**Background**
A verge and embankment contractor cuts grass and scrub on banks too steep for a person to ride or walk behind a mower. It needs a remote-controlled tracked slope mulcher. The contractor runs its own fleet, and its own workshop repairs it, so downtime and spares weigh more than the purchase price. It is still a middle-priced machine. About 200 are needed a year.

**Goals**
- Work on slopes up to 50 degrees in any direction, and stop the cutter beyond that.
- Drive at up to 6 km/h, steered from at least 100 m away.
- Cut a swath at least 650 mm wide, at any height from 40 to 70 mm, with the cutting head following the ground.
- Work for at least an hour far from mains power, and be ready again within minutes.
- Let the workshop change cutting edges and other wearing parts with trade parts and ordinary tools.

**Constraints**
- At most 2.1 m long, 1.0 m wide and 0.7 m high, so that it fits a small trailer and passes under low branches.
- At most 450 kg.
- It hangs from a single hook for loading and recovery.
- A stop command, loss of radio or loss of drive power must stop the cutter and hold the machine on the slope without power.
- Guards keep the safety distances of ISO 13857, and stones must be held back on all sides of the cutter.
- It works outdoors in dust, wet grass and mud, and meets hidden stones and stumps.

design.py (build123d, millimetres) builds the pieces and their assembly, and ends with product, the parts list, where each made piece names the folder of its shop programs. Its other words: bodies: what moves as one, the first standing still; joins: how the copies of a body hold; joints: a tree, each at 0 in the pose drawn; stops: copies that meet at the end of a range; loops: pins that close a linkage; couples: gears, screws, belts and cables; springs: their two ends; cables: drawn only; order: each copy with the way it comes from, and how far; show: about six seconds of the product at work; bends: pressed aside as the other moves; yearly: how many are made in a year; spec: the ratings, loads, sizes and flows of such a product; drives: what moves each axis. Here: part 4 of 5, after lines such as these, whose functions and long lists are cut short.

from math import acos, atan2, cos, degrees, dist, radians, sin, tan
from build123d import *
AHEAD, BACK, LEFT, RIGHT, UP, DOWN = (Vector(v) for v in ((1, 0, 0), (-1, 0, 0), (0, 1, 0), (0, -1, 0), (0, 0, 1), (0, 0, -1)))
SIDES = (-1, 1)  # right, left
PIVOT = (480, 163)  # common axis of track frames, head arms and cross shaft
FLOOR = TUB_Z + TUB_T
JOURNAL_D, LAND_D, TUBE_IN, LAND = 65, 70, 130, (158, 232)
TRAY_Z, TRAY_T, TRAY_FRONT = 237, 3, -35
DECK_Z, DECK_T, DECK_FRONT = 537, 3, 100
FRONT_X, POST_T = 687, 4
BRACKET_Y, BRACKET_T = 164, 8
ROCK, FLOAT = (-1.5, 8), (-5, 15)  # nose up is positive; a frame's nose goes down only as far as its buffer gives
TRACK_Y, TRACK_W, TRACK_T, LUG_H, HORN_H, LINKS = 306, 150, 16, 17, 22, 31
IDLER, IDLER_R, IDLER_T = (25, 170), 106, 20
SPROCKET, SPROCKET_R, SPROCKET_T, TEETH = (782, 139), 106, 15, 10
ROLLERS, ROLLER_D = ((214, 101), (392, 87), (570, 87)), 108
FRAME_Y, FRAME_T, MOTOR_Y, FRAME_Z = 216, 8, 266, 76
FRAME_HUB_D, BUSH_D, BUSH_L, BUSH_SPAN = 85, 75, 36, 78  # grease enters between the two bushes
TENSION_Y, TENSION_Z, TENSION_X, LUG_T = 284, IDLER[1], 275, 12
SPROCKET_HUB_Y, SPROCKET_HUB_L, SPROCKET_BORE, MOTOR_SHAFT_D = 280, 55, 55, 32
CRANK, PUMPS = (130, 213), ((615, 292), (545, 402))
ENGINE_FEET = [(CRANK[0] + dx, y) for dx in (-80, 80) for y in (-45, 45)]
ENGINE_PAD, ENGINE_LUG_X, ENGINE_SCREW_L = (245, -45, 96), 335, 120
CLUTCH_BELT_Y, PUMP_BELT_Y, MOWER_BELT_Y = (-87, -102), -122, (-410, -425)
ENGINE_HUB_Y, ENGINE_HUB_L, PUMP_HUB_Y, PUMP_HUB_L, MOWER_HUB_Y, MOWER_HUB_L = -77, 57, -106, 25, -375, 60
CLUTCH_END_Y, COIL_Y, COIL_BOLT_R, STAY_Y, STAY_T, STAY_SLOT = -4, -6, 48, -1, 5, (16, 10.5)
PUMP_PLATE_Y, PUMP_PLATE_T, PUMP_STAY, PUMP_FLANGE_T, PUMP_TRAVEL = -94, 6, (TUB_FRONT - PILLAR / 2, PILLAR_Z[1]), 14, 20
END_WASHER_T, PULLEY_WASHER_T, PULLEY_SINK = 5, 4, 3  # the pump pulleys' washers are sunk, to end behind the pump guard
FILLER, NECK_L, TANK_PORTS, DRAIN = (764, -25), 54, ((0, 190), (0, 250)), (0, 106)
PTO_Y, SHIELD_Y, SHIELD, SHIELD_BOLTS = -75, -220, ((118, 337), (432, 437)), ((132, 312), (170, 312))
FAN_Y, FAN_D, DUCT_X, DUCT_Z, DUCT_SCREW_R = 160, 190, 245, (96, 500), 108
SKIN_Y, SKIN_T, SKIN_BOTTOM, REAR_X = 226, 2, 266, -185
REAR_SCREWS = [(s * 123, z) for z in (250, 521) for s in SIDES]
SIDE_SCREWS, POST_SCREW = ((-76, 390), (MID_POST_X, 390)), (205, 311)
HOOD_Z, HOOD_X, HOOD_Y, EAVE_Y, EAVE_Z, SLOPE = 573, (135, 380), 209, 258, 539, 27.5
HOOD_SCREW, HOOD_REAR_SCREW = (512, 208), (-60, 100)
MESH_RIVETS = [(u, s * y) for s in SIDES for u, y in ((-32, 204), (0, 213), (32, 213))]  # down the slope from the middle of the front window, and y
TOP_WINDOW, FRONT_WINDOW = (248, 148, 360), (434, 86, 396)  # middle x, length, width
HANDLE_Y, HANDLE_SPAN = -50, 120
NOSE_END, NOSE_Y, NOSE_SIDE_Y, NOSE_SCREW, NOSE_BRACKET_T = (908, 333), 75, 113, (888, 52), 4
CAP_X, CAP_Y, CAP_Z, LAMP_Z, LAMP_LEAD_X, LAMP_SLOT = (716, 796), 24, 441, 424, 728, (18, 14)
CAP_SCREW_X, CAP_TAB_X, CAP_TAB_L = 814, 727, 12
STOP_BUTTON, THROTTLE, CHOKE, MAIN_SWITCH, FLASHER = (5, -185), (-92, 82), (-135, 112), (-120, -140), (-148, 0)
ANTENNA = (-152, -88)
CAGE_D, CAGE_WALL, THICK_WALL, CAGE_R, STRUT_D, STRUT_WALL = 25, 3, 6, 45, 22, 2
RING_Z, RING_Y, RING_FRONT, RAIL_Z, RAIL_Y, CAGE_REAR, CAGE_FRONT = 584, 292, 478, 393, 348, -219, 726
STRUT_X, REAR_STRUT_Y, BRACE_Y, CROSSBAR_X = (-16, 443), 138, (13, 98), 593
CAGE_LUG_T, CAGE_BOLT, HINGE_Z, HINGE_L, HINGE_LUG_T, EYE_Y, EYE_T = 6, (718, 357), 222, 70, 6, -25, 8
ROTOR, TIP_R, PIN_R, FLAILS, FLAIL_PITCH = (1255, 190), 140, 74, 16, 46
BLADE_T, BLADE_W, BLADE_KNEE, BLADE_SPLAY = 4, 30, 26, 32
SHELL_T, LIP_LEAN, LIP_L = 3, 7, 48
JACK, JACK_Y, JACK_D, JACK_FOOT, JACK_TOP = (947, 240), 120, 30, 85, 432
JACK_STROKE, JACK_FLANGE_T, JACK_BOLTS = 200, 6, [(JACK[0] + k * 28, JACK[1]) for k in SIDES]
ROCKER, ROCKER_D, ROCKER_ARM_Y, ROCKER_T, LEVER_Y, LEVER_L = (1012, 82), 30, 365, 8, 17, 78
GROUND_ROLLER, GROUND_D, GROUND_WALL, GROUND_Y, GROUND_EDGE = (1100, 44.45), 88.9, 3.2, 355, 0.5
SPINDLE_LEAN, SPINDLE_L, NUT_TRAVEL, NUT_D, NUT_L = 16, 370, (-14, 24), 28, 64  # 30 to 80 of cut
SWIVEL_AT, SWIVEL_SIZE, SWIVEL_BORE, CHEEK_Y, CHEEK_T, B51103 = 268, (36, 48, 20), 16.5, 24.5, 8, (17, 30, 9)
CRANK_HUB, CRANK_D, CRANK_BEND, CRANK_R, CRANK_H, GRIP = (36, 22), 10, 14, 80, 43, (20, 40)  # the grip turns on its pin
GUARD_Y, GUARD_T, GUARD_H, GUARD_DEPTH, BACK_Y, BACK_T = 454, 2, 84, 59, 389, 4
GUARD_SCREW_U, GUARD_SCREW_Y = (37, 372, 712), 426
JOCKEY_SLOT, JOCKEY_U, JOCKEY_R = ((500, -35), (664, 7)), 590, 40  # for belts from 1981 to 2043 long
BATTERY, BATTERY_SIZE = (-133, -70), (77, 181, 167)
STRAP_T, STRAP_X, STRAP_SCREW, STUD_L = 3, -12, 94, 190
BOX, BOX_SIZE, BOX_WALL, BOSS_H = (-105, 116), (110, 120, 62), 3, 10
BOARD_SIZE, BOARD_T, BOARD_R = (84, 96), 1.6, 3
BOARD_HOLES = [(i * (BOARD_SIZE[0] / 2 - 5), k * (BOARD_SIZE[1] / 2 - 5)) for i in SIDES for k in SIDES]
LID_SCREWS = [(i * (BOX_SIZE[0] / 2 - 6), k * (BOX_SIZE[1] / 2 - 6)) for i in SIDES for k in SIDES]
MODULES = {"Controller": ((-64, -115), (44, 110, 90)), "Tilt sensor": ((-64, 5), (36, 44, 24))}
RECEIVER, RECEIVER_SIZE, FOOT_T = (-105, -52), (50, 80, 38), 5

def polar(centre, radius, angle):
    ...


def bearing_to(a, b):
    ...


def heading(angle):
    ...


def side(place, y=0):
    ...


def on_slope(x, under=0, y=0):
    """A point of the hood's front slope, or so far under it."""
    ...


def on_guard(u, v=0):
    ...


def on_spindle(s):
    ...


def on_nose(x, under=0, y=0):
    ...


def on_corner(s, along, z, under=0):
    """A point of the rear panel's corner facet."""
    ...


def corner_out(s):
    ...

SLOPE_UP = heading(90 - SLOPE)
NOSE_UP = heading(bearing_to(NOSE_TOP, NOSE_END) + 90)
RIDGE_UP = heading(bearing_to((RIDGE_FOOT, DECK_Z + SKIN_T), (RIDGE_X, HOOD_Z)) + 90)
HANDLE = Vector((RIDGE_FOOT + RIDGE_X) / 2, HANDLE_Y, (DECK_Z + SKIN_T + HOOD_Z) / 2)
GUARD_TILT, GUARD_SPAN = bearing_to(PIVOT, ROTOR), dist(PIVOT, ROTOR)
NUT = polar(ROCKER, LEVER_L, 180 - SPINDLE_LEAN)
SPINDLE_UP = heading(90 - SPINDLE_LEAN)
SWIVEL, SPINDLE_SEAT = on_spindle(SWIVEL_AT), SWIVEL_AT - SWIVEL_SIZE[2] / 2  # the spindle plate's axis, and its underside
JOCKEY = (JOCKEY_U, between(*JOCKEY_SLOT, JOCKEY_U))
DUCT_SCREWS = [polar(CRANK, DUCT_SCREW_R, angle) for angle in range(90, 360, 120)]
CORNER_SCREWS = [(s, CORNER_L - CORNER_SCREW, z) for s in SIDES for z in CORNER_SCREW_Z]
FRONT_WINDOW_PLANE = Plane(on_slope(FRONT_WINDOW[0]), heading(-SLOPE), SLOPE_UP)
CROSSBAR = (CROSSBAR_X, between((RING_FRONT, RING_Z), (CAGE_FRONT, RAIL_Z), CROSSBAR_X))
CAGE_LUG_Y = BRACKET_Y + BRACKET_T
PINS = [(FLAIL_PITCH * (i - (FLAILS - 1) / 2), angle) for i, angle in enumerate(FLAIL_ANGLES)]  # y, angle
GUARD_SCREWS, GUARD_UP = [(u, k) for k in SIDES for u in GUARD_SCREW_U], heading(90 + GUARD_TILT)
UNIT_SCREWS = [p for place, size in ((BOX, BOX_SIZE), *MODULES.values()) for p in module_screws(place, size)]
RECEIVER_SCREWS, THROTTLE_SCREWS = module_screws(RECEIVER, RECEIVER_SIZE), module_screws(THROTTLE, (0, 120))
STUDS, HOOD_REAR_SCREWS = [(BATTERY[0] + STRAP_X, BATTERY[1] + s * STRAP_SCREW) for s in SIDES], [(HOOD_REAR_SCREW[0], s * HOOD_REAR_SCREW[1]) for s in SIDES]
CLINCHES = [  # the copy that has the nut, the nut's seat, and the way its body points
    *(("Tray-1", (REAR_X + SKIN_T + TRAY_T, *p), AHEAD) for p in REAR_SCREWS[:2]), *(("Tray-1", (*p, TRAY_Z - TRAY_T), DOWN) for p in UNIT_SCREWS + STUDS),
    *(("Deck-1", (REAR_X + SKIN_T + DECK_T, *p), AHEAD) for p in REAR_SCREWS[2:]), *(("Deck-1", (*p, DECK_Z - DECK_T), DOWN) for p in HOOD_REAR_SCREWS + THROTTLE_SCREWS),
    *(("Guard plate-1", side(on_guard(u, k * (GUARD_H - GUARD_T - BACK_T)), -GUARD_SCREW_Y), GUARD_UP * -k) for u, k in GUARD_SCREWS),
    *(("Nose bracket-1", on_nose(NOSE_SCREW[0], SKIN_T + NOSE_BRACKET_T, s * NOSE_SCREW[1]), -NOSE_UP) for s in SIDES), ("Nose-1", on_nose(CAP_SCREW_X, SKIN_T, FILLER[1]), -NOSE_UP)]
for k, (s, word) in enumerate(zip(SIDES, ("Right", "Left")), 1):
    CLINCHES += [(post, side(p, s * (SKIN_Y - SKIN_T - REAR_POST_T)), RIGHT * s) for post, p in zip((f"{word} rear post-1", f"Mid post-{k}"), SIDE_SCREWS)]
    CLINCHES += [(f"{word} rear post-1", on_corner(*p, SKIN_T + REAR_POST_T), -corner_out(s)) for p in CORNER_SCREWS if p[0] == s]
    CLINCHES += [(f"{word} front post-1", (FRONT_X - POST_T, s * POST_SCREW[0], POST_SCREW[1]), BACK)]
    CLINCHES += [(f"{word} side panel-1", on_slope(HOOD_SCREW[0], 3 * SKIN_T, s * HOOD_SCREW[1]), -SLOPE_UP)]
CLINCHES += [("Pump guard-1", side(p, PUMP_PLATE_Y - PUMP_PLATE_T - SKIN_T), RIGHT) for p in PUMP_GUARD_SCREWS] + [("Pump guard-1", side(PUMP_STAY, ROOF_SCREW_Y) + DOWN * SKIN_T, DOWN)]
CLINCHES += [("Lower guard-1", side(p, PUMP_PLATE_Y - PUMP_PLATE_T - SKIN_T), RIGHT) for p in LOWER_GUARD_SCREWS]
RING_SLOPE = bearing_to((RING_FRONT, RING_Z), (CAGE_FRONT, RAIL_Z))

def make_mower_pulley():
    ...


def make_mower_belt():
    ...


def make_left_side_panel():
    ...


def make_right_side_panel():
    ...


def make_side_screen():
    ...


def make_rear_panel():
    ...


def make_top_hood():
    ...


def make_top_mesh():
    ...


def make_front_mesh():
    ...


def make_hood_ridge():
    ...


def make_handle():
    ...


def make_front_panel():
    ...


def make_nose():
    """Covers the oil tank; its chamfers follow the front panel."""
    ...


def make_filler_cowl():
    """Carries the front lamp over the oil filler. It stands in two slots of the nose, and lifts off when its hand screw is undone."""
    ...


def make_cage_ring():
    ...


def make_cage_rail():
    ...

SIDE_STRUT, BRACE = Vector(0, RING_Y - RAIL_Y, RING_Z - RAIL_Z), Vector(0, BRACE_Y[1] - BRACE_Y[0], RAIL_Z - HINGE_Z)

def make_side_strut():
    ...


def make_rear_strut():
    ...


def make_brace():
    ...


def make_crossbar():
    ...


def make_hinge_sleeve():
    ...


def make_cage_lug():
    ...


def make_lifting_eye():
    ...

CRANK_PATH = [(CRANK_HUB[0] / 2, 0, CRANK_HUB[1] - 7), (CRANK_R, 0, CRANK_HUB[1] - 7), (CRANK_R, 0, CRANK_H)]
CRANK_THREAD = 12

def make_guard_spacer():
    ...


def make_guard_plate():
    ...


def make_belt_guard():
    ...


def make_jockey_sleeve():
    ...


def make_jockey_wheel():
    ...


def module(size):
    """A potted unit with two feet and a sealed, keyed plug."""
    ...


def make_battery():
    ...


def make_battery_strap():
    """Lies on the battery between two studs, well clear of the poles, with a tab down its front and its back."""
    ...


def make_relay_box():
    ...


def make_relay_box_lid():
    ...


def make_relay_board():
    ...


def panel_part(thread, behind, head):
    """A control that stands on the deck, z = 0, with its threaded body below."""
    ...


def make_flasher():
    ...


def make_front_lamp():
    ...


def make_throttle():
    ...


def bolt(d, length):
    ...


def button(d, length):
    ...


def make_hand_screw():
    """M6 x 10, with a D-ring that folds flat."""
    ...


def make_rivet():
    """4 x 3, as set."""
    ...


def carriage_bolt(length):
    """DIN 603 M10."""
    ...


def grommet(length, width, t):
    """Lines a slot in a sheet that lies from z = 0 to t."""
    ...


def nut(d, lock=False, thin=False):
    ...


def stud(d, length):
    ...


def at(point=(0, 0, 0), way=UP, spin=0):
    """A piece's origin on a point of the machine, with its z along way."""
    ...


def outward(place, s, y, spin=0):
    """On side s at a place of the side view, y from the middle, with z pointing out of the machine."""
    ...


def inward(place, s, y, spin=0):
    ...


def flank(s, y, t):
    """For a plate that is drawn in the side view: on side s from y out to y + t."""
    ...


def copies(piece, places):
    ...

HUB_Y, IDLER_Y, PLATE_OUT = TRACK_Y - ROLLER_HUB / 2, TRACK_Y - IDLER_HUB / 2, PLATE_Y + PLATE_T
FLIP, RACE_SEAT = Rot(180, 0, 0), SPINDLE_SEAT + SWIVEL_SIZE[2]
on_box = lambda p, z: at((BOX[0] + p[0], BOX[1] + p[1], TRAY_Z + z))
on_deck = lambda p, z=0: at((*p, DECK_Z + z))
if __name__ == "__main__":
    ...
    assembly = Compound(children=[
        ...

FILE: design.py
        flank(-1, PLATE_OUT, BACK_Y - PLATE_OUT) * make_guard_spacer(),  # Guard spacer-1
        at() * make_guard_plate(),  # Guard plate-1
        *copies(make_mower_pulley(), [outward(p, -1, -MOWER_HUB_Y) for p in (PIVOT, ROTOR)]),  # Mower pulley
        *copies(make_mower_belt(), [at((0, y, 0), RIGHT) for y in MOWER_BELT_Y]),  # Mower belt
        outward(on_guard(*JOCKEY), -1, BACK_Y + BACK_T) * make_jockey_sleeve(),  # Jockey sleeve-1
        outward(on_guard(*JOCKEY), -1, BACK_Y + BACK_T + 7) * make_jockey_wheel(),  # Jockey wheel-1
        inward(on_guard(*JOCKEY), -1, BACK_Y, GUARD_TILT + bearing_to(*JOCKEY_SLOT)) * carriage_bolt(60),  # Jockey bolt-1
        outward(on_guard(*JOCKEY), -1, BACK_Y + BACK_T + 44) * nut(10, True),  # Jockey nut-1
        at() * make_belt_guard(),  # Belt guard-1
        *copies(button(6, 10), [at(side(on_guard(u, k * GUARD_H), -GUARD_SCREW_Y), GUARD_UP * k) for u, k in GUARD_SCREWS]),  # Guard screw

        at((*BATTERY, TRAY_Z)) * make_battery(),  # Battery-1
        at((*BATTERY, TRAY_Z)) * make_battery_strap(),  # Battery strap-1
        *copies(stud(6, STUD_L), [at((*p, TRAY_Z + STUD_L - 8)) for p in STUDS]),  # Battery stud
        *copies(nut(6, True), [at((*p, TRAY_Z + BATTERY_SIZE[2] + STRAP_T)) for p in STUDS]),  # Strap nut
        on_box((0, 0), 0) * make_relay_box(),  # Relay box-1
        on_box((0, 0), BOSS_H) * make_relay_board(),  # Relay board-1
        *copies(button(3, 8), [on_box(p, BOSS_H + BOARD_T) for p in BOARD_HOLES]),  # Board screw
        on_box((0, 0), BOX_SIZE[2]) * make_relay_box_lid(),  # Relay box lid-1

        *copies(button(4, 12), [on_box(p, BOX_SIZE[2] + 4) for p in LID_SCREWS]),  # Lid screw
        at((*MODULES["Controller"][0], TRAY_Z)) * module(MODULES["Controller"][1]),  # Controller-1
        at((*MODULES["Tilt sensor"][0], TRAY_Z)) * module(MODULES["Tilt sensor"][1]),  # Tilt sensor-1
        on_deck(RECEIVER, -DECK_T) * FLIP * module(RECEIVER_SIZE),  # Receiver-1
        *copies(button(6, 16), [on_deck(p) for p in RECEIVER_SCREWS]),  # Receiver screw
        *copies(nut(6, True), [on_deck(p, -DECK_T - FOOT_T) * FLIP for p in RECEIVER_SCREWS]),  # Receiver nut
        *copies(button(6, 12), [at((*p, TRAY_Z + FOOT_T)) for p in UNIT_SCREWS]),  # Unit screw
        on_deck(STOP_BUTTON) * panel_part(22, 45, [(30, 10), (22, 8), (42, 14)]),  # Stop button-1
        on_deck(MAIN_SWITCH) * panel_part(22, 45, [(32, 8), (14, 14)]),  # Main switch-1
        on_deck(CHOKE) * panel_part(10, 30, [(16, 6), (7, 20), (22, 8)]),  # Choke knob-1
        on_deck(FLASHER) * make_flasher(),  # Flasher-1
        on_deck(ANTENNA) * panel_part(10, 16, [(40, 6), (32, 10)]),  # Antenna-1
        on_deck(THROTTLE) * make_throttle(),  # Throttle lever-1
        *copies(button(6, 10), [on_deck(p, 3) for p in THROTTLE_SCREWS]),  # Throttle screw
        *copies(nut(22), [on_deck(p, -DECK_T) * FLIP for p in (STOP_BUTTON, MAIN_SWITCH)]),  # Panel nut
        *copies(nut(10), [on_deck(p, -DECK_T) * FLIP for p in (CHOKE, FLASHER, ANTENNA)]),  # Deck nut

        at() * make_right_side_panel(),  # Right side panel-1
        at() * make_left_side_panel(),  # Left side panel-1
        *copies(make_side_screen(), [flank(s, SKIN_Y - SKIN_T - 1, 1) for s in SIDES]),  # Side screen
        at() * make_rear_panel(),  # Rear panel-1
        *copies(button(6, 10), [*(outward(p, s, SKIN_Y) for s in SIDES for p in SIDE_SCREWS), *(at((FRONT_X + SKIN_T, s * POST_SCREW[0], POST_SCREW[1]), AHEAD) for s in SIDES),
                                *(at((REAR_X, *p), BACK) for p in REAR_SCREWS), *(at(on_corner(*p), corner_out(p[0])) for p in CORNER_SCREWS)]),  # Panel screw
        at() * make_front_panel(),  # Front panel-1
        at() * make_nose(),  # Nose-1
        at(on_nose(LAMP_LEAD_X, SKIN_T, FILLER[1]), NOSE_UP, 90) * grommet(*LAMP_SLOT, SKIN_T),  # Lamp grommet-1
        at((0, FILLER[1], 0)) * make_filler_cowl(),  # Filler cowl-1
        at((CAP_X[1], FILLER[1], LAMP_Z), AHEAD) * make_front_lamp(),  # Front lamp-1
        at((CAP_X[1] - SKIN_T, FILLER[1], LAMP_Z), BACK) * nut(6),  # Lamp nut-1
        at() * make_top_hood(),  # Top hood-1
        at() * make_hood_ridge(),  # Hood ridge-1
        at((TOP_WINDOW[0], 0, HOOD_Z - SKIN_T - 1)) * make_top_mesh(),  # Top mesh-1
        at(on_slope(FRONT_WINDOW[0], SKIN_T + 1), SLOPE_UP) * make_front_mesh(),  # Front mesh-1
        *copies(make_rivet(), [at(FRONT_WINDOW_PLANE.from_local_coords(p), SLOPE_UP) for p in MESH_RIVETS]),  # Mesh rivet
        at(HANDLE, RIDGE_UP) * make_handle(),  # Handle-1
        *copies(button(6, 12), [at(HANDLE + LEFT * s * HANDLE_SPAN / 2 - RIDGE_UP * SKIN_T, -RIDGE_UP) for s in SIDES]),  # Handle screw
        *copies(button(6, 10), [at(on_nose(NOSE_SCREW[0], 0, s * NOSE_SCREW[1]), NOSE_UP) for s in SIDES]),  # Hood screw
        *copies(make_hand_screw(), [*(at(on_slope(HOOD_SCREW[0], 0, s * HOOD_SCREW[1]), SLOPE_UP) for s in SIDES), *(on_deck(p, SKIN_T) * Rot(0, 0, 180) for p in HOOD_REAR_SCREWS),
                                    at(on_nose(CAP_SCREW_X, -SKIN_T, FILLER[1]), NOSE_UP)]),  # Hand screw

        at() * make_cage_rail(),  # Cage rail-1
        at() * make_cage_ring(),  # Cage ring-1
        *copies(make_side_strut(), [at((x, s * RAIL_Y, RAIL_Z), (0, s * SIDE_STRUT.Y, SIDE_STRUT.Z)) for s in SIDES for x in STRUT_X]),  # Side strut
        *copies(make_rear_strut(), [at((CAGE_REAR, s * REAR_STRUT_Y, RAIL_Z), UP, 90) for s in SIDES]),  # Rear strut
        *copies(make_brace(), [at((CAGE_REAR, s * BRACE_Y[0], HINGE_Z), (0, s * BRACE.Y, BRACE.Z), 90 - 90 * s) for s in SIDES]),  # Brace
        outward(CROSSBAR, 1, -RING_Y, RING_SLOPE) * make_crossbar(),  # Crossbar-1
        at((CROSSBAR_X - EYE_T / 2, EYE_Y, CROSSBAR[1] + CAGE_D / 2), AHEAD, 90) * make_lifting_eye(),  # Lifting eye-1
        inward((CAGE_REAR, HINGE_Z), 1, HINGE_L / 2) * make_hinge_sleeve(),  # Hinge sleeve-1
        *copies(make_cage_lug(), [flank(s, CAGE_LUG_Y, CAGE_LUG_T) for s in SIDES]),  # Cage lug
        *copies(bolt(10, 30), [inward(CAGE_BOLT, s, BRACKET_Y) for s in SIDES]),  # Cage bolt
        *copies(nut(10, True), [outward(CAGE_BOLT, s, CAGE_LUG_Y + CAGE_LUG_T) for s in SIDES]),  # Cage nut
        outward((CAGE_REAR, HINGE_Z), 1, HINGE_L / 2 + HINGE_LUG_T) * bolt(12, 100),  # Hinge bolt-1
        outward((CAGE_REAR, HINGE_Z), -1, HINGE_L / 2 + HINGE_LUG_T) * nut(12, True),  # Hinge nut-1
    ])


# ---------------------------------------------------------------- the product
def world(v):
    """A point or direction of the machine in the product's frame."""
    x, y, z = v
    return [round(y, 4), round(-x, 4), round(z, 4)]


def n(name, *numbers):
    return [f"{name}-{k}" for k in numbers or (1,)]


def run(name, last, first=1):
    return n(name, *range(first, last + 1))


def one(*names):
    return [f"{name}-1" for name in names]


def put(names, way=None, travel=40):
    return {"put": names, "from": world(way), "travel": travel} if way else {"put": names}


def led(names, *moves):
    return {"put": names, "path": [world(m) for m in moves]}


def each(name, way, travel, per=1, first=1):
    """The right side's copies, then the left's; way is given for the left side."""
    return [put(run(name, first + per * (k + 1) - 1, first + per * k), Vector(way.X, s * way.Y, way.Z), travel) for k, s in enumerate(SIDES)]


def shaft_end(*numbers):
    return [copy for name in ("End washer", "Lock washer", "End bolt") for copy in n(name, *numbers)]


def close_end(number, way):
    return [put([copy], way, 30) for copy in shaft_end(number)]


def group(name, *steps):
    return {"group": name, "steps": list(steps)}


def joined(how, first, *others):
    return [[first, other, how] for names in others for other in names]


def clinch_nuts(copy):
    return [(f"Clinch nut-{k}", way) for k, (owner, _, way) in enumerate(CLINCHES, 1) if owner == copy]


def clinched(copy, way, travel=40, *more):
    """The piece gets its clinch nuts on the bench, and then goes in."""
    return [group(copy.lower(), put([copy]), *(put([nut_], out, 5) for nut_, out in clinch_nuts(copy)), *more), put([f"@{copy.lower()}"], way, travel)]


def hinge(name, on, place, y=0, axis=LEFT, **more):
    return {"name": name, "type": "hinge", "on": on, "moves": name, "at": world(side(place, y)), "axis": world(axis), **more}


def made(material, finish, *names):
    return {name: {"folder": name.lower().replace(" ", "_"), "material": material, "finish": finish} for name in names}


def bought(what, *names, **more):
    return {name: {"bought": what, **more} for name in names}


def unit(what, name, finish, grams, material="steel", *threads, **more):
    return {name: {"bought": what, "finish": finish, "material": material, "grams": grams, **({"threads": list(threads)} if threads else {}), **more}}


def thread(d, start, way, length, male=False, pitch=None):
    pitch = pitch or {3: 0.5, 4: 0.7, 5: 0.8, 6: 1, 8: 1.25, 10: 1.5, 12: 1.75, 16: 2}[d]
    return {"male": male, "d": d, "pitch": pitch, "from": list(start), "to": list(Vector(start) + way * length)}


RED, BLACK, GREY, SILVER, ZINC = "#c8161d paint", "#16171a paint", "#a9b0b5 paint", "#d3d6da paint", "zinc steel"
S235, S355, DC01, C45 = "mild steel S235", "structural steel S355", "steel DC01", "steel C45"
ENGINE = "petrol engine 420 cc 14 hp, 3600 rpm, 12 V starter and 18 A charging coil, with 6.5 l tank and silencer"
MOTOR = "hydraulic orbital motor 160 cc with spring-applied multi-disc brake 400 Nm (freed by 10 bar), SAE A flange, 32 mm shaft, rear ports, 300 Nm at 140 bar"
PUMP = "variable axial piston pump 8 cc with 15 bar charge pump, relief valves and 12 V proportional control, SAE AA flange"
CLUTCH = "electromagnetic clutch 100 Nm, driven by its twin 132 mm SPA pulley, with a spring-applied brake 16 Nm on its output hub, 12 V 68 W"
SERVICE_JACK = "telescopic screw jack 3 kN, 200 mm stroke, self-locking Tr 12 x 3 on a thrust bearing, 24 mm hexagon drive, side flange"
THRUST_BEARING, GRIP_UNIT = "stainless thrust ball bearing S51103 17x30x9", "revolving handle 20 x 45, M10 tapped"
WHEEL_BEARING, SHAFT_BEARING = "sealed deep groove ball bearing 6204-2RS C3 20x47x14", "sealed deep groove ball bearing 6205-2RS C3 25x52x15"
ROTOR_BEARING, JOCKEY_UNIT, RELAY_BOX = "self-aligning ball bearing 2206-2RS C3 30x62x20", "flat belt idler pulley 80 x 36 with sealed ball bearing", "junction box 110 x 120 x 66 IP66 with feet, sealed lid and six M12 glands"

# Cut edges that a hand meets are broken 0.3 before coating, in the tumbler or with a chamfer or ball mill, and are drawn square
PIECES = {
    **made(S235, BLACK, "Tray", "Right rear post", "Left rear post", "Mid post", "Loom guide", "Deck", "Right front post", "Left front post", "Pump plate", "Pump stay", "Clutch stay", "Tank base", "Tank lid", "Tank wrap",
           "Filler neck", "Tank port", "Engine lug", "Nose bracket", "Roller web", "Roller rim", "Rotor lug", "Curtain strip", "Flap strip", "Middle strip", "Battery strap", "Ground roller", "Roller cap"),
    **made(S355, BLACK, "Tub", "Doubler", "Pillar", "Stop pin", "Arm stop", "Roller hub", "Rotor tube", "Drive stub", "Plain stub", "Head arm", "Arm pin"),
    **made(S235, GREY, "Rear beam", "Hinge lug", "Right side beam", "Left side beam", "Idler wheel"),
    **made(S355, GREY, "Shaft housing", "Pivot tube", "Tail plate", "Tow eye", "Cage bracket", "Spring pin", "Right track frame", "Left track frame", "Frame hub", "Frame flange", "Roller axle", "Idler slide", "Slide rib",
           "Tension pad", "Tension lug", "Idler axle", "Sprocket hub", "Sprocket"),
    **made(S235, RED, "Head shell", "Right end plate", "Left end plate", "Front hoop", "Rear hoop", "Hoop cap", "Hoop stay", "Spindle cheek", "Guard spacer", "Guard plate"),
    **made(S355, RED, "Rib", "Rocker tube", "Rocker arm", "Rocker lever"),
    **made("wear steel 450 HB", RED, "Wear bar", "Liner"),
    **made(DC01, RED, "Belt guard"),
    **made(DC01, BLACK, "Right side panel", "Left side panel", "Rear panel", "Front panel", "Nose", "Filler cowl", "Top hood", "Hood ridge", "Belt shield", "Heat baffle", "Fan duct"),
    **made(S355, SILVER, "Cage rail", "Cage ring", "Side strut", "Rear strut", "Brace", "Crossbar", "Lifting eye", "Hinge sleeve", "Cage lug"),
    **made(S235, ZINC, "Roller sleeve", "Idler sleeve", "Spacer ring", "End washer", "Pulley washer", "Spindle plate", "Crank hub", "Crank"),
    **made(C45, ZINC, "Idler hub", "Engine pulley", "Pump pulley", "Mower pulley", "Cross shaft", "Bearing housing", "Roller stub", "Flail bush", "Rocker rod"),
    **made(S235, "steel", "Suction pipe"),
    **made("phosphor bronze", "bronze", "Frame bush", "Arm bush", "Height nut"),
    **made("alloy steel 42CrMo4", "blackened steel", "Blade"),
    **made("rubber NR", "#1c2224 rubber", "Curtain", "Rear flap", "Middle flap"),
    **made("spring steel", BLACK, "Relief spring"),
    **made("FR4", "green plastic", "Relay board"),
    **made(DC01, BLACK, "Pump guard", "Lower guard"),
    **bought(WHEEL_BEARING, "Roller inner ring", "Idler inner ring", "Ground inner ring", finish="steel", material="steel", grams=32),
    **bought(WHEEL_BEARING, "Roller outer ring", "Idler outer ring", "Ground outer ring", finish="steel", material="steel", grams=74),
    **unit(SHAFT_BEARING, "Shaft inner ring", "steel", 42), **unit(SHAFT_BEARING, "Shaft outer ring", "steel", 86),
    **unit(ROTOR_BEARING, "Rotor inner ring", "steel", 75), **unit(ROTOR_BEARING, "Rotor outer ring", "steel", 190),
    **unit(THRUST_BEARING, "Lower race", "stainless steel", 12, "stainless steel"), **unit(THRUST_BEARING, "Upper race", "stainless steel", 12, "stainless steel"),
    **unit(GRIP_UNIT, "Grip pin", "blackened steel", 50, "steel", thread(10, (0, 0, 0), UP, CRANK_THREAD + 2)), **unit(GRIP_UNIT, "Crank grip", "black plastic", 7, "PA6"),
    **unit(SERVICE_JACK, "Jack", BLACK, 950), **unit(SERVICE_JACK, "Jack leg", ZINC, 650),
    **unit(JOCKEY_UNIT, "Jockey sleeve", ZINC, 120), **unit(JOCKEY_UNIT, "Jockey wheel", ZINC, 380),
    **unit(ENGINE, "Engine", "aluminium", 23000, "aluminium", *(thread(10, (x - CRANK[0], y, FLOOR - CRANK[1]), UP, 26) for x, y in ENGINE_FEET),
           *(thread(8, side(p, PTO_Y) - side(CRANK), LEFT, 18) for p in SHIELD_BOLTS)),
    **unit(ENGINE, "Fan cowl", BLACK, 6000, "steel", *(thread(6, side(p, FAN_Y) - side(CRANK), RIGHT, 12) for p in DUCT_SCREWS)),
    **unit(ENGINE, "Fuel tank", BLACK, 2000), **unit(ENGINE, "Silencer", "stainless steel", 2800, "stainless steel"),
    **unit(ENGINE, "Crankshaft", "steel", 690, "steel", thread(10, (0, 0, ENGINE_HUB_L - ENGINE_HUB_Y - 16), DOWN, 24)),
    **unit(MOTOR, "Track motor", BLACK, 9800, "cast iron"),
    **unit(MOTOR, "Motor shaft", "steel", 750, "steel", thread(10, (0, 0, 29 + SPROCKET_HUB_Y - MOTOR_Y + SPROCKET_HUB_L), DOWN, 24)),
    **unit(PUMP, "Pump", "aluminium", 5400, "aluminium"), **unit("3/2 solenoid valve 12 V 18 W in a G1/4 block, vented at rest", "Brake valve", "aluminium", 650, "aluminium"),
    **unit(PUMP, "Pump shaft", "steel", 110, "steel", thread(6, (0, 0, 19 + PUMP_PLATE_Y - PUMP_HUB_Y + PUMP_HUB_L - PULLEY_SINK), DOWN, 14)),
    **unit(CLUTCH, "Clutch", ZINC, 3500), **unit(CLUTCH, "Clutch coil", BLACK, 2700, "steel", thread(8, (0, -COIL_BOLT_R, 0), UP, 16)),
    **unit("rubber track 150 x 72 x 31 with steel cords", "Track", "#222222 rubber", 12500, "rubber"),
    **unit("conical rubber buffer 46 x 44, M8 stud", "Buffer", "black rubber", 110, "rubber", thread(8, (0, 0, 0), DOWN, 10, True)),
    **unit("V-belt XPA 1090", "Clutch belt", "black rubber", 115, "rubber"), **unit("V-belt XPA 1450", "Pump belt", "black rubber", 150, "rubber"),
    **unit("wrapped high-power V-belt SPA 2000, made for back idlers", "Mower belt", "black rubber", 230, "rubber"),
    **unit("oil cooler 150 x 145 with fan 12 V 40 W", "Oil cooler", "aluminium", 2600, "aluminium"),
    **unit("spin-on oil filter 10 micron with head, M16x1.5", "Oil filter", "white paint", 650, "steel", thread(16, (0, 0, 0), DOWN, 12, True, 1.5)),
    **unit("hose elbow M16x1.5", "Return union", ZINC, 85, "steel", thread(16, (0, 0, 0), DOWN, 12, True, 1.5)),
    **unit("screw plug DIN 908 M16x1.5 with seal", "Drain plug", ZINC, 30, "steel", thread(16, (0, 0, 12), DOWN, 12, True, 1.5)),
    **unit("EPDM edge grommet for a slot 60 x 22 in 3 mm", "Loom grommet", "black rubber", 4, "rubber"), **unit("EPDM edge grommet for a slot 60 x 22 in 2 mm", "Duct grommet", "black rubber", 4, "rubber"),
    **unit("EPDM edge grommet for a slot 18 x 14", "Lamp grommet", "black rubber", 1, "rubber"),
    **unit("filler breather cap M24x1.5 with dipstick", "Breather", "black plastic", 40, "PA6", thread(24, (0, 0, 14), DOWN, 14, True, 1.5)),
    **unit("sealed lead-acid battery 12 V 20 Ah", "Battery", "dark grey plastic", 6200, "ABS"),
    **unit(RELAY_BOX, "Relay box", "light grey plastic", 190, "PC", *(thread(3, (*p, BOSS_H), DOWN, 8) for p in BOARD_HOLES), *(thread(4, (*p, BOX_SIZE[2]), DOWN, 12) for p in LID_SCREWS)),
    **unit(RELAY_BOX, "Relay box lid", "light grey plastic", 60, "PC"),
    **unit("mobile machine controller 12 V IP67, CAN, twelve 2 A outputs", "Controller", "black plastic", 550, "PA6"),
    **unit("two-axis tilt sensor 12 V IP67, CAN", "Tilt sensor", "black plastic", 90, "PA6"),
    **unit("radio receiver 2.4 GHz 12 V IP66, CAN, 120 m, with stop relay and antenna socket, sold paired with its two-stick hand transmitter with stop button and tilt switch", "Receiver", "yellow plastic", 300, "PA6"),
    **unit("low dome antenna 2.4 GHz IP67, M10 stud, with coaxial lead", "Antenna", "black plastic", 40, "PA6", thread(10, (0, 0, 0), DOWN, 16, True)),
    **unit("emergency stop button 22 mm, 2 NC 10 A, IP67", "Stop button", "red plastic", 60, "PA6", thread(22, (0, 0, 0), DOWN, 45, True, 1.5)),
    **unit("battery main switch 22 mm, 12 V 100 A, with an auxiliary contact and a second outlet fused at 25 A", "Main switch", "black plastic", 90, "PA6", thread(22, (0, 0, 0), DOWN, 45, True, 1.5)),
    **unit("panel nut M22x1.5", "Panel nut", "black plastic", 4, "PA6", thread(22, (0, 0, 0), UP, 6, False, 1.5)),
    **unit("choke pull knob M10 with Bowden cable", "Choke knob", "black plastic", 60, "PA6", thread(10, (0, 0, 0), DOWN, 30, True)),
    **unit("LED flasher 12 V 3 W, M10 stud", "Flasher", "red plastic", 80, "PC", thread(10, (0, 0, 0), DOWN, 16, True)),
    **unit("LED flasher 12 V 3 W, 40 x 44, M6 stud, with plug", "Front lamp", "#9a7078 plastic", 20, "PC", thread(6, (0, 0, 0), DOWN, 10, True)), **bought("ISO4032 M6", "Lamp nut"),
    **unit("throttle lever with friction and Bowden cable", "Throttle lever", "black plastic", 150, "PA6"),
    **unit("bridge handle 120 with brass M6 inserts", "Handle", "black plastic", 60, "PA6", *(thread(6, (0, s * HANDLE_SPAN / 2, 0), UP, 12) for s in SIDES)),
    **unit("woven stainless mesh 1 mm, cut to size", "Side screen", "#a8a49a paint", 70, "stainless steel"),
    **unit("blackened woven mesh 1 mm, cut to size", "Top mesh", "#55585c paint", 120, "stainless steel"), **unit("blackened woven mesh 1 mm, cut to size, front", "Front mesh", "#35383c paint", 80, "stainless steel"),
    **unit("short-link chain DIN 766 4 mm, 4 links", "Chain", RED, 21),
    **unit("parallel key DIN 6885 A 10x8x45", "Sprocket key", "steel", 27), **unit("parallel key DIN 6885 A 8x7x32", "Key", "steel", 13), **unit("parallel key 1/4 inch x 40", "Engine key", "steel", 12), **unit("parallel key DIN 6885 A 5x5x16", "Pump key", "steel", 3),
    **unit("shim DIN 988 50x62x1", "Rotor shim", "steel", 8),  # its thickness is chosen to take up the welded shell's width
    **bought("carriage bolt DIN 603 M10x35 8.8", "Slide bolt", "Pump bolt", finish=ZINC, material="steel", grams=38, threads=[thread(10, (0, 0, -35), UP, 26, True)]),
    **unit("shoulder screw ISO 7379 10x16 M8", "Coil bolt", "blackened steel", 24, "steel", thread(8, (0, 0, 0), DOWN, 13, True)),
    **unit("shoulder screw ISO 7379 10x10 M8", "Swivel screw", ZINC, 20, "steel", thread(8, (0, 0, 0), DOWN, 13, True)),
    **unit("captive hand screw M6x10 with folding D-ring", "Hand screw", "blackened steel", 9, "steel", thread(6, (0, 0, 0), DOWN, 10, True)),
    **unit("carriage bolt DIN 603 M10x60 8.8", "Jockey bolt", ZINC, 53, "steel", thread(10, (0, 0, -60), UP, 26, True)),
    **unit("support washer DIN 988 65x85x2", "Thrust washer", "steel", 37), **unit("circlip DIN 471 65x2.5", "Circlip", "blackened steel", 20, "spring steel", flexible=True),
    **unit("wedge-lock washer DIN 25201 M10", "Lock washer", ZINC, 2), **unit("wedge-lock washer DIN 25201 M12", "Head washer", ZINC, 3),
    **unit("grease nipple DIN 71412 M6", "Grease nipple", ZINC, 3, "steel", thread(6, (0, 0, 0), DOWN, 4.5, True)),
    **bought("ISO4017 M8x8", "Plate screw"), **bought("ISO4017 M8x12", "Short bolt"), **bought("ISO4017 M8x20", "Housing bolt", "Floor bolt"), **bought("ISO4017 M8x25", "Curtain bolt"),
    **bought("ISO4017 M8x35", "Long housing bolt"), **bought("ISO4017 M10x25", "End bolt"), **bought("ISO4017 M10x30", "Engine bolt", "Cage bolt"), **bought("ISO4017 M10x35", "Flail bolt"),
    **bought("ISO4017 M10x20", "Jack bolt"), **bought("ISO4017 M12x25", "Head bolt"), **bought("ISO4017 M12x45", "Motor bolt"), **bought("ISO4017 M12x70", "Tension screw"), **bought("ISO4017 M12x100", "Hinge bolt"),
    **bought(f"ISO4017 M12x{ENGINE_SCREW_L}", "Engine screw"), **bought("RIVET 4x3", "Mesh rivet", finish="blackened steel"),
    **bought("ISO7380 M3x8", "Board screw"), **bought("ISO7380 M4x12", "Lid screw"), **bought("ISO7380 M6x10", "Guard screw", "Panel screw", "Hood screw", "Throttle screw", "Duct screw"),
    **bought("ISO7380 M6x12", "Unit screw", "Handle screw", "Pump guard screw"), **bought("ISO7380 M6x16", "Receiver screw"), **bought("ISO7380 M8x12", "Dome screw"), **bought("ISO7380 M8x20", "Liner screw"),
    **bought("ISO10642 M6x16", "Pulley screw"), **bought("ISO10642 M10x25", "Axle screw"), **bought("ISO4026 M8x10", "Set screw"), **bought(f"ROD M6x{STUD_L}", "Battery stud"), **bought(f"ROD M16x{SPINDLE_L}", "Spindle"),
    **bought("ISO4032 M10", "Deck nut"), **bought("ISO4032 M12", "Tension nut"), **bought("ISO4035 M16", "Crank nut"), **bought("CLINCH M6", "Clinch nut"),
    **bought("ISO7040 M6", "Strap nut", "Receiver nut"), **bought("ISO7040 M8", "Liner nut", "Curtain nut", "Floor nut"), **bought("ISO7040 M10", "Pump nut", "Flail nut", "Jockey nut", "Slide nut", "Cage nut"),
    **bought("ISO7040 M12", "Hinge nut", "Motor nut"), **bought("ISO7040 M16", "Idler nut", "Spindle stop"),
    **bought("ISO7089 M8", "Plate washer"), **bought("ISO7089 M10", "Engine washer", "Slide washer", "Pump washer"), **bought("NYLON M16", "Spindle washer"),
}
for name, tapped in (("Tension lug", thread(12, (TENSION_Y, TENSION_Z, 0), UP, LUG_T)), ("Crank hub", thread(16, (0, 0, 0), UP, CRANK_HUB[1])), ("Height nut", thread(16, (-NUT_D / 2, 0, NUT_L / 2), AHEAD, NUT_D)),
                     ("Crank", thread(CRANK_D, CRANK_PATH[-1], DOWN, CRANK_THREAD, True))):
    PIECES[name]["threads"] = [tapped]

BODIES, JOINTS, JOINS, COUPLES, STOPS, ORDER = {"chassis": one("Tub")}, [], [], [], [], []

JOINS += [[owner, f"Clinch nut-{k}", "press"] for k, (owner, _, _) in enumerate(CLINCHES, 1)]
# Engine, pumps, jockey and idler slides are set in slots and then bolted fast, and have no joints

# Chassis weldment (MIG), with the cross shaft and the head arms. Shaft housing and pivot tube are welded in on one mandrel, by seams on their lands, clear of the journals.
# The seats in the shaft housing and in the welded hubs are bored after welding.
JOINS += joined("weld", "Tub-1", one("Shaft housing", "Pivot tube", "Rear beam", "Tray", "Right front post", "Left front post", "Pump plate", "Engine lug"), *(run(name, 2) for name in ("Doubler", "Pillar", "Stop pin", "Arm stop", "Mid post")))
JOINS += joined("weld", "Tail plate-1", one("Rear beam", "Tow eye"), run("Hinge lug", 2)) + joined("weld", "Tray-1", one("Right rear post", "Left rear post"))
JOINS += joined("weld", "Deck-1", one("Right rear post", "Left rear post"), run("Mid post", 2))
JOINS += joined("weld", "Pump stay-1", one("Pump plate", "Pillar")) + joined("weld", "Mid post-2", one("Loom guide"))
for k, (post, tube) in enumerate(zip(one("Right front post", "Left front post"), one("Shaft housing", "Pivot tube")), 1):
    JOINS += joined("weld", f"Doubler-{k}", [tube], n("Stop pin", k), n("Arm stop", k)) + joined("weld", post, n("Pillar", k), n("Cage bracket", k)) + joined("weld", f"Cage bracket-{k}", n("Spring pin", k))
ORDER += [put(one("Tub")), *each("Doubler", RIGHT, 20), put(one("Shaft housing"), RIGHT, 70), put(one("Pivot tube"), LEFT, 70), *each("Stop pin", LEFT, 35), *each("Arm stop", LEFT, 65), *each("Pillar", RIGHT, 20),
          put(one("Rear beam"), BACK, 70), put(one("Tail plate"), BACK, 70), put(one("Tow eye"), BACK), put(run("Hinge lug", 2), UP), put(one("Pump plate"), UP, 200), put(one("Pump stay"), UP), put(one("Engine lug"), UP),
          *(step for copy in one("Tray", "Right rear post", "Left rear post") + run("Mid post", 2) for step in clinched(copy, UP)), put(one("Loom guide"), BACK, 20), *clinched("Deck-1", UP),
          *clinched("Right front post-1", AHEAD), *clinched("Left front post-1", AHEAD), put(run("Cage bracket", 2), AHEAD), *each("Spring pin", LEFT, 15), put(one("Loom grommet"), BACK, 15)]
for k, s in enumerate(SIDES, 1):
    JOINS += joined("weld", f"Head arm-{k}", n("Arm pin", k)) + joined("press", f"Head arm-{k}", n("Arm bush", k))
    ORDER += [group(f"arm {k}", put(n("Head arm", k)), put(n("Arm pin", k), LEFT * s, 20), put(n("Arm bush", k), LEFT * s, 20), put(n("Grease nipple", 3 + k), BACK, 10)), led([f"@arm {k}"], RIGHT * s * 30, AHEAD * 500),
              put(n("Thrust washer", 2 + k), RIGHT * s, 20), put(n("Circlip", 2 + k), RIGHT * s, 20)]
JOINS += joined("press", "Shaft housing-1", run("Shaft outer ring", 2)) + joined("press", "Cross shaft-1", run("Shaft inner ring", 2))
BODIES["cross shaft"] = one("Cross shaft", "Clutch", "Mower pulley") + run("Shaft inner ring", 2) + n("Key", 1, 2) + shaft_end(4, 5)
ORDER += [put(n("Shaft inner ring", 1) + n("Shaft outer ring", 1), LEFT, 20), put(one("Cross shaft"), RIGHT, 400), put(n("Shaft inner ring", 2) + n("Shaft outer ring", 2), RIGHT, 80),
          *clinched("Lower guard-1", AHEAD, 100), put(n("Pump guard screw", 4, 5), LEFT, 14)]

# Track units: the frames rock on the pivot tubes, each with its motor, idler and three road rollers. The chassis' tail rests on the buffers.
for k, (s, word) in enumerate(zip(SIDES, ("right", "left")), 1):
    out, frame, plate, beam = LEFT * s, f"{word} frame", f"{word.title()} track frame-1", f"{word.title()} side beam-1"
    pair, three, six = (2 * k - 1, 2 * k), range(3 * k - 2, 3 * k + 1), range(6 * k - 5, 6 * k + 1)
    BODIES[frame] = [plate, beam, *n("Spacer ring", *three, 6 + k), *n("Roller inner ring", *six), *(c for name in ("Roller axle", "Roller sleeve", "Axle screw") for c in n(name, *three)),
                     *(c for name in ("Frame bush", "Slide washer", "Slide bolt", "Slide nut", "Idler inner ring", "Motor bolt", "Motor nut") for c in n(name, *pair)),
                     *(f"{name}-{k}" for name in ("Frame hub", "Frame flange", "Grease nipple", "Idler slide", "Slide rib", "Tension pad", "Tension lug", "Tension screw", "Tension nut", "Idler axle", "Idler sleeve", "Idler nut", "Track motor", "Track", "Buffer"))]
    BODIES[f"{word} drive"] = [f"{name}-{k}" for name in ("Motor shaft", "Sprocket hub", "Sprocket", "Sprocket key")] + shaft_end(k)
    BODIES[f"{word} idler"] = n("Idler hub", k) + n("Idler wheel", k) + n("Idler outer ring", *pair)
    JOINTS += [hinge(frame, "chassis", PIVOT, s * (LAND[1] + BUSH_SPAN / 2), RIGHT, range=list(ROCK), holds_by="load"), hinge(f"{word} drive", frame, SPROCKET, s * TRACK_Y), hinge(f"{word} idler", frame, IDLER, s * TRACK_Y)]
    STOPS += [{"joint": frame, "at": end, "between": [plate, f"Stop pin-{k}"]} for end in ROCK]
    COUPLES += [{"follows": f"{word} idler", "drive": f"{word} drive", "between": [f"Idler wheel-{k}", f"Sprocket-{k}"], "belt": f"Track-{k}"}]
    JOINS += joined("weld", plate, n("Frame hub", k), n("Roller axle", *three), n("Tension lug", k), n("Frame flange", k)) + joined("press", f"Frame hub-{k}", n("Frame bush", *pair))
    JOINS += joined("weld", f"Frame flange-{k}", n("Tension lug", k)) + joined("weld", f"Slide rib-{k}", n("Idler slide", k), n("Idler axle", k), n("Tension pad", k))
    JOINS += joined("weld", f"Idler slide-{k}", n("Idler axle", k)) + joined("press", f"Idler hub-{k}", n("Idler wheel", k), n("Idler outer ring", *pair)) + joined("weld", f"Sprocket hub-{k}", n("Sprocket", k))
    steps_ = [put([plate]), put(n("Frame hub", k) + n("Roller axle", *three) + n("Tension lug", k), out, 15), put(n("Frame flange", k), UP, 30),
              put(n("Frame bush", pair[0]), out, 90), put(n("Frame bush", pair[1]), out, 50), put(n("Grease nipple", k), BACK, 10),
              put(n("Buffer", k), UP, 15)]
    for i, place in zip(three, ROLLERS):
        inner, outer, roller = 2 * i - 1, 2 * i, f"{word} roller {(i - 1) % 3 + 1}"
        BODIES[roller] = n("Roller hub", i) + [c for name in ("Roller web", "Roller rim", "Roller outer ring") for c in n(name, inner, outer)]
        JOINTS += [hinge(roller, frame, place, s * TRACK_Y)]
        COUPLES += [{"follows": roller, "drive": f"{word} drive", "between": [f"Roller rim-{outer}", f"Sprocket-{k}"], "belt": f"Track-{k}"}]
        JOINS += joined("weld", f"Roller hub-{i}", n("Roller web", inner, outer)) + joined("press", f"Roller hub-{i}", n("Roller outer ring", inner, outer)) + [[f"Roller web-{j}", f"Roller rim-{j}", "weld"] for j in (inner, outer)]
        steps_ += [group(roller, put(n("Roller hub", i)), put(n("Roller web", inner), -out), put(n("Roller web", outer), out), put(n("Roller rim", inner), -out), put(n("Roller rim", outer), out),
                         put(n("Roller inner ring", inner) + n("Roller outer ring", inner), -out, 25), put(n("Roller sleeve", i), out, 120), put(n("Roller inner ring", outer) + n("Roller outer ring", outer), out, 25)), put([f"@{roller}"], out, 140)]
    steps_ += [put(n("Spacer ring", *three), out, 10), group(f"{word} slide", put(n("Idler slide", k)), put(n("Idler axle", k), out, 15), put(n("Slide rib", k), UP), put(n("Tension pad", k), AHEAD, 15)),
               put(n("Slide bolt", *pair), -out, 40), put([f"@{word} slide"], out, 160), put(n("Slide washer", *pair), out, 20), put(n("Slide nut", *pair), out, 20), put(n("Tension nut", k), AHEAD, 15), put(n("Tension screw", k), AHEAD, 72),
               group(f"{word} idler", put(n("Idler hub", k)), put(n("Idler wheel", k), out), put(n("Idler inner ring", pair[0]) + n("Idler outer ring", pair[0]), -out, 20), put(n("Idler sleeve", k), out),
                     put(n("Idler inner ring", pair[1]) + n("Idler outer ring", pair[1]), out, 20)), put([f"@{word} idler"], out, 110), put(n("Spacer ring", 6 + k), out, 30), put(n("Idler nut", k), out, 30),
               put(n("Track motor", k) + n("Motor shaft", k), -out, 75), put(n("Motor bolt", *pair), out, 50), put(n("Motor nut", *pair), -out, 23), put(n("Sprocket key", k), AHEAD, 10),
               group(f"{word} sprocket", put(n("Sprocket hub", k)), put(n("Sprocket", k), out, 30)), put([f"@{word} sprocket"], out, 60), *close_end(k, out),
               put([beam], out, 15), put(n("Axle screw", *three), out, 30)]
    ORDER += [group(frame, *steps_), put([f"@{frame}"], out, 340), put(n("Thrust washer", k), out, 90), put(n("Circlip", k), out, 90), {"put": n("Track", k), "in_place": "wound"}]

BODIES["engine"] = one("Crankshaft", "Engine key", "Engine pulley") + shaft_end(3)
JOINTS += [hinge("engine", "chassis", CRANK, -50, RIGHT), hinge("cross shaft", "chassis", PIVOT, -250, RIGHT)]
COUPLES += [{"follows": "cross shaft", "drive": "engine", "between": one("Clutch", "Engine pulley"), "belt": "Clutch belt-1"}]
JOINS += joined("weld", "Tank wrap-1", one("Tank base", "Tank lid", "Nose bracket"), run("Tank port", 3)) + joined("weld", "Tank lid-1", one("Tank base", "Filler neck"))
JOINS += joined("weld", "Tank port-1", one("Suction pipe")) + joined("weld", "Belt shield-1", one("Heat baffle"))
ORDER += [group("engine", put(one("Engine", "Fan cowl", "Fuel tank", "Silencer", "Crankshaft")), put(one("Engine key"), AHEAD, 10), put(one("Engine pulley"), RIGHT, 60), *close_end(3, RIGHT),
                put(one("Fan duct"), LEFT, 30), put(run("Duct screw", 3), LEFT, 14), put(one("Duct grommet"), BACK, 15)),
          led(["@engine"], UP * 12, AHEAD * 85, UP * 500), put(run("Engine washer", 4), DOWN, 10), put(run("Engine bolt", 4), DOWN, 35), led(n("Tension nut", 3), BACK * 15, RIGHT * 65, AHEAD * 100, UP * 400), put(one("Engine screw"), AHEAD, 105),
          put(one("Key"), AHEAD, 10), group("clutch", put(one("Clutch", "Clutch coil"))), led(["@clutch"], LEFT * 127, AHEAD * 60, UP * 400), *close_end(4, LEFT),
          put(one("Clutch stay"), LEFT, 30), put(one("Coil bolt"), LEFT, 32),
          put(n("Floor bolt", 5, 6), UP, 400), led(one("Brake valve"), UP * 10, AHEAD * 190, UP * 400), led(n("Floor bolt", 7, 8), UP * 110, AHEAD * 120, UP * 400), put(run("Floor nut", 8, 5), DOWN, 15)]
for k, place in enumerate(PUMPS, 1):
    BODIES[f"pump {k}"] = [f"{name}-{k}" for name in ("Pump shaft", "Pump key", "Pump pulley", "Pulley washer", "Pulley screw")]
    JOINTS += [hinge(f"pump {k}", "chassis", place, PUMP_PLATE_Y, RIGHT)]
    COUPLES += [{"follows": f"pump {k}", "drive": "engine", "between": [f"Pump pulley-{k}", "Engine pulley-1"], "belt": "Pump belt-1"}]
    ORDER += [put(n("Pump bolt", 2 * k - 1, 2 * k), RIGHT, 37), led(n("Pump", k) + n("Pump shaft", k), LEFT * 42, AHEAD * 300),
              *(led(n(name, 2 * k - 1, 2 * k), LEFT * 16, AHEAD * 300) for name in ("Pump washer", "Pump nut")), put(n("Pump key", k), AHEAD, 8),
              led(n("Pump pulley", k), RIGHT * 25.5, BACK * (place[0] - PUMPS[1][0] + 20), UP * 300), put(n("Pulley washer", k), RIGHT, 4), put(n("Pulley screw", k), RIGHT, 20)]

ORDER += [{"put": run("Clutch belt", 2) + one("Pump belt"), "in_place": "wound"}, group("shield", put(one("Belt shield")), put(one("Heat baffle"), UP)), put(["@shield"], RIGHT, 250),
          put(n("Short bolt", 3, 4), RIGHT, 160), *clinched("Pump guard-1", AHEAD, 140), put(run("Pump guard screw", 2), LEFT, 14), put(n("Pump guard screw", 3), UP, 14),
          put(one("Oil cooler"), UP, 220), led(n("Short bolt", 1, 2), RIGHT * 85, AHEAD * 400),
          group("oil tank", put(one("Tank wrap")), put(run("Tank port", 2), BACK, 10), put(n("Tank port", 3), AHEAD, 10), put(one("Suction pipe"), RIGHT, 100), put(one("Tank lid"), RIGHT, 130), put(one("Filler neck"), UP, 10),
                put(one("Tank base"), DOWN), *clinched("Nose bracket-1", AHEAD),
                put(one("Oil filter", "Return union"), BACK, 15), put(one("Drain plug"), AHEAD, 15), put(one("Breather"), UP, 145)),
          put(["@oil tank"], AHEAD, 250), put(run("Floor bolt", 2), UP, 300), put(run("Floor bolt", 4, 3), UP, 22), put(run("Floor nut", 4), DOWN, 15)]

# Head: weldment, rotor with its flails, ground roller and height spindle
HEAD_WELDED = one("Head shell", "Right end plate", "Left end plate", "Front hoop", "Rear hoop", "Hoop stay") + run("Spindle cheek", 2) + run("Rib", 2) + run("Hoop cap", 4) + run("Chain", 12)
BODIES["head"] = HEAD_WELDED + one("Wear bar", "Curtain", "Curtain strip", "Rocker rod", "Guard spacer", "Guard plate", "Jockey sleeve", "Jockey bolt", "Jockey nut", "Belt guard", "Jack", "Rotor shim") + run("Grease nipple", 5, 3) + [
    c for name, count in (("Head arm", 2), ("Arm bush", 2), ("Arm pin", 2), ("Jack bolt", 2), ("Head washer", 6), ("Head bolt", 8), ("Dome screw", 5), ("Liner", 2), ("Liner screw", 6), ("Liner nut", 6), ("Rear flap", 2), ("Flap strip", 2),
                          ("Curtain bolt", 14), ("Curtain nut", 14), ("Middle flap", 1), ("Middle strip", 1), ("Rotor outer ring", 2), ("Bearing housing", 2), ("Long housing bolt", 4), ("Housing bolt", 4), ("Plate washer", 3), ("Plate screw", 3), ("Mower belt", 2), ("Guard screw", 6)) for c in run(name, count)]
BODIES["head"] += [nut_ for nut_, _ in clinch_nuts("Guard plate-1")]
BODIES["rotor"] = one("Rotor tube", "Drive stub", "Plain stub") + run("Rotor lug", 2 * FLAILS) + run("Rotor inner ring", 2) + n("Key", 3) + n("Mower pulley", 2) + shaft_end(6) + [
    c for name in ("Flail bush", "Flail bolt", "Flail nut") for c in run(name, FLAILS)]
BODIES["jockey"], BODIES["jack"], BODIES["height nut"], BODIES["crank grip"] = one("Jockey wheel"), one("Jack leg"), one("Height nut"), one("Crank grip")
BODIES["swivel"] = one("Spindle plate", "Lower race", "Spindle washer") + run("Swivel screw", 2)
BODIES["rocker"] = one("Rocker tube") + n("Grease nipple", 6, 7) + n("Axle screw", 7, 8) + [c for name in ("Rocker arm", "Rocker lever", "Roller stub", "Ground inner ring") for c in run(name, 2)]
BODIES["ground roller"] = one("Ground roller") + run("Roller cap", 2) + run("Ground outer ring", 2)
BODIES["height crank"] = one("Spindle", "Crank hub", "Crank", "Crank nut", "Set screw", "Upper race", "Grip pin") + run("Spindle stop", 3)
SPINDLE_PITCH = 2
JOINTS += [hinge("head", "chassis", PIVOT, 0, RIGHT, range=list(FLOAT), holds_by="load"), hinge("rotor", "head", ROTOR, 0, RIGHT), hinge("jockey", "head", on_guard(*JOCKEY), sum(MOWER_BELT_Y) / 2, RIGHT),
           {**hinge("jack", "head", JACK, JACK_Y, DOWN, range=[0, JACK_STROKE], after={"head": FLOAT[1]}, holds_by=one("Jack", "Jack leg")), "type": "slide"}, hinge("swivel", "head", SWIVEL),
           hinge("height crank", "swivel", SWIVEL, 0, -SPINDLE_UP, range=[360 * t / SPINDLE_PITCH for t in NUT_TRAVEL], after={"head": 4}, holds_by=["Spindle washer-1", "Spindle stop-3"]),
           hinge("crank grip", "height crank", on_spindle(SWIVEL_AT + 90), CRANK_R, SPINDLE_UP),
           {**hinge("height nut", "swivel", NUT, 0, SPINDLE_UP, range=list(NUT_TRAVEL)), "type": "slide"}, hinge("rocker", "head", ROCKER, 0), hinge("ground roller", "rocker", GROUND_ROLLER)]
COUPLES += [{"follows": "rotor", "drive": "cross shaft", "between": n("Mower pulley", 2, 1), "belt": "Mower belt-1"},
            {"follows": "jockey", "drive": "cross shaft", "between": one("Jockey wheel", "Mower pulley"), "belt": "Mower belt-1", "crossed": True},
            {"follows": "height nut", "drive": "height crank", "ratio": SPINDLE_PITCH / 360, "between": one("Height nut", "Spindle")}]
STOPS += [{"joint": "head", "at": end, "between": one("Head arm", "Arm stop")} for end in FLOAT]
STOPS += [{"joint": "height nut", "at": end, "between": ["Height nut-1", f"Spindle stop-{k}"]} for k, end in enumerate(NUT_TRAVEL, 1)]
STOPS += [{"joint": "jack", "at": end, "between": one("Jack leg", "Jack")} for end in (0, JACK_STROKE)]
JOINS += joined("weld", "Head shell-1", one("Right end plate", "Left end plate", "Hoop stay"), run("Rib", 2)) + joined("weld", "Front hoop-1", one("Right end plate", "Left end plate"))
JOINS += joined("weld", "Front hoop-1", run("Hoop cap", 2)) + joined("weld", "Rear hoop-1", run("Hoop cap", 4, 3)) + joined("weld", "Right end plate-1", run("Chain", 6)) + joined("weld", "Left end plate-1", run("Chain", 12, 7))
JOINS += joined("weld", "Rear hoop-1", one("Right end plate", "Left end plate", "Hoop stay"), run("Spindle cheek", 2)) + joined("weld", "Rotor tube-1", one("Drive stub", "Plain stub"), run("Rotor lug", 2 * FLAILS))
JOINS += joined("weld", "Rocker tube-1", run("Rocker arm", 2), run("Rocker lever", 2)) + joined("weld", "Ground roller-1", run("Roller cap", 2)) + joined("weld", "Crank hub-1", one("Crank"))
JOINS += [[f"{a}-{k}", f"{b}-{k}", "press"] for k in (1, 2) for a, b in (("Roller cap", "Ground outer ring"), ("Roller stub", "Ground inner ring"), ("Bearing housing", "Rotor outer ring"))]
JOINS += [["Drive stub-1", "Rotor inner ring-1", "press"], ["Plain stub-1", "Rotor inner ring-2", "press"]]
ROTOR_STEPS = [put(one("Rotor tube")), put(one("Drive stub"), RIGHT, 50), put(one("Plain stub"), LEFT, 50), *(put(n("Rotor lug", 2 * i + 1, 2 * i + 2), heading(angle), 20) for i, (_, angle) in enumerate(PINS))]
for i, (y, angle) in enumerate(PINS, 1):
    out = LEFT if y > 0 else RIGHT
    for k in (2 * i - 1, 2 * i):
        BODIES[f"flail {k}"] = n("Blade", k)
        JOINTS += [hinge(f"flail {k}", "rotor", polar(ROTOR, PIN_R, angle), y + out.Y * (k % 2 - 0.5) * (BLADE_T + 0.6), RIGHT, slack=True)]
    ROTOR_STEPS += [group(f"flail pair {i}", put(n("Flail bush", i)), put(n("Blade", 2 * i - 1), out, 12), put(n("Blade", 2 * i), -out, 12)), put([f"@flail pair {i}"], heading(angle)), put(n("Flail bolt", i), out, 36), put(n("Flail nut", i), -out, 16)]
# Each bearing is pressed by its outer ring into its housing, which lies on the anvil. A sleeve through the housing's open back then presses the inner ring onto the stub.
for k, s in enumerate(SIDES, 1):
    ROTOR_STEPS += [group(f"rotor bearing {k}", put(n("Bearing housing", k)), *[put(one("Rotor shim"), RIGHT, 25)] * (s > 0), put(n("Rotor inner ring", k) + n("Rotor outer ring", k), RIGHT * s, 25)),
                    put([f"@rotor bearing {k}"], LEFT * s, 85)]
LIP_OUT = heading(-LIP_LEAN)
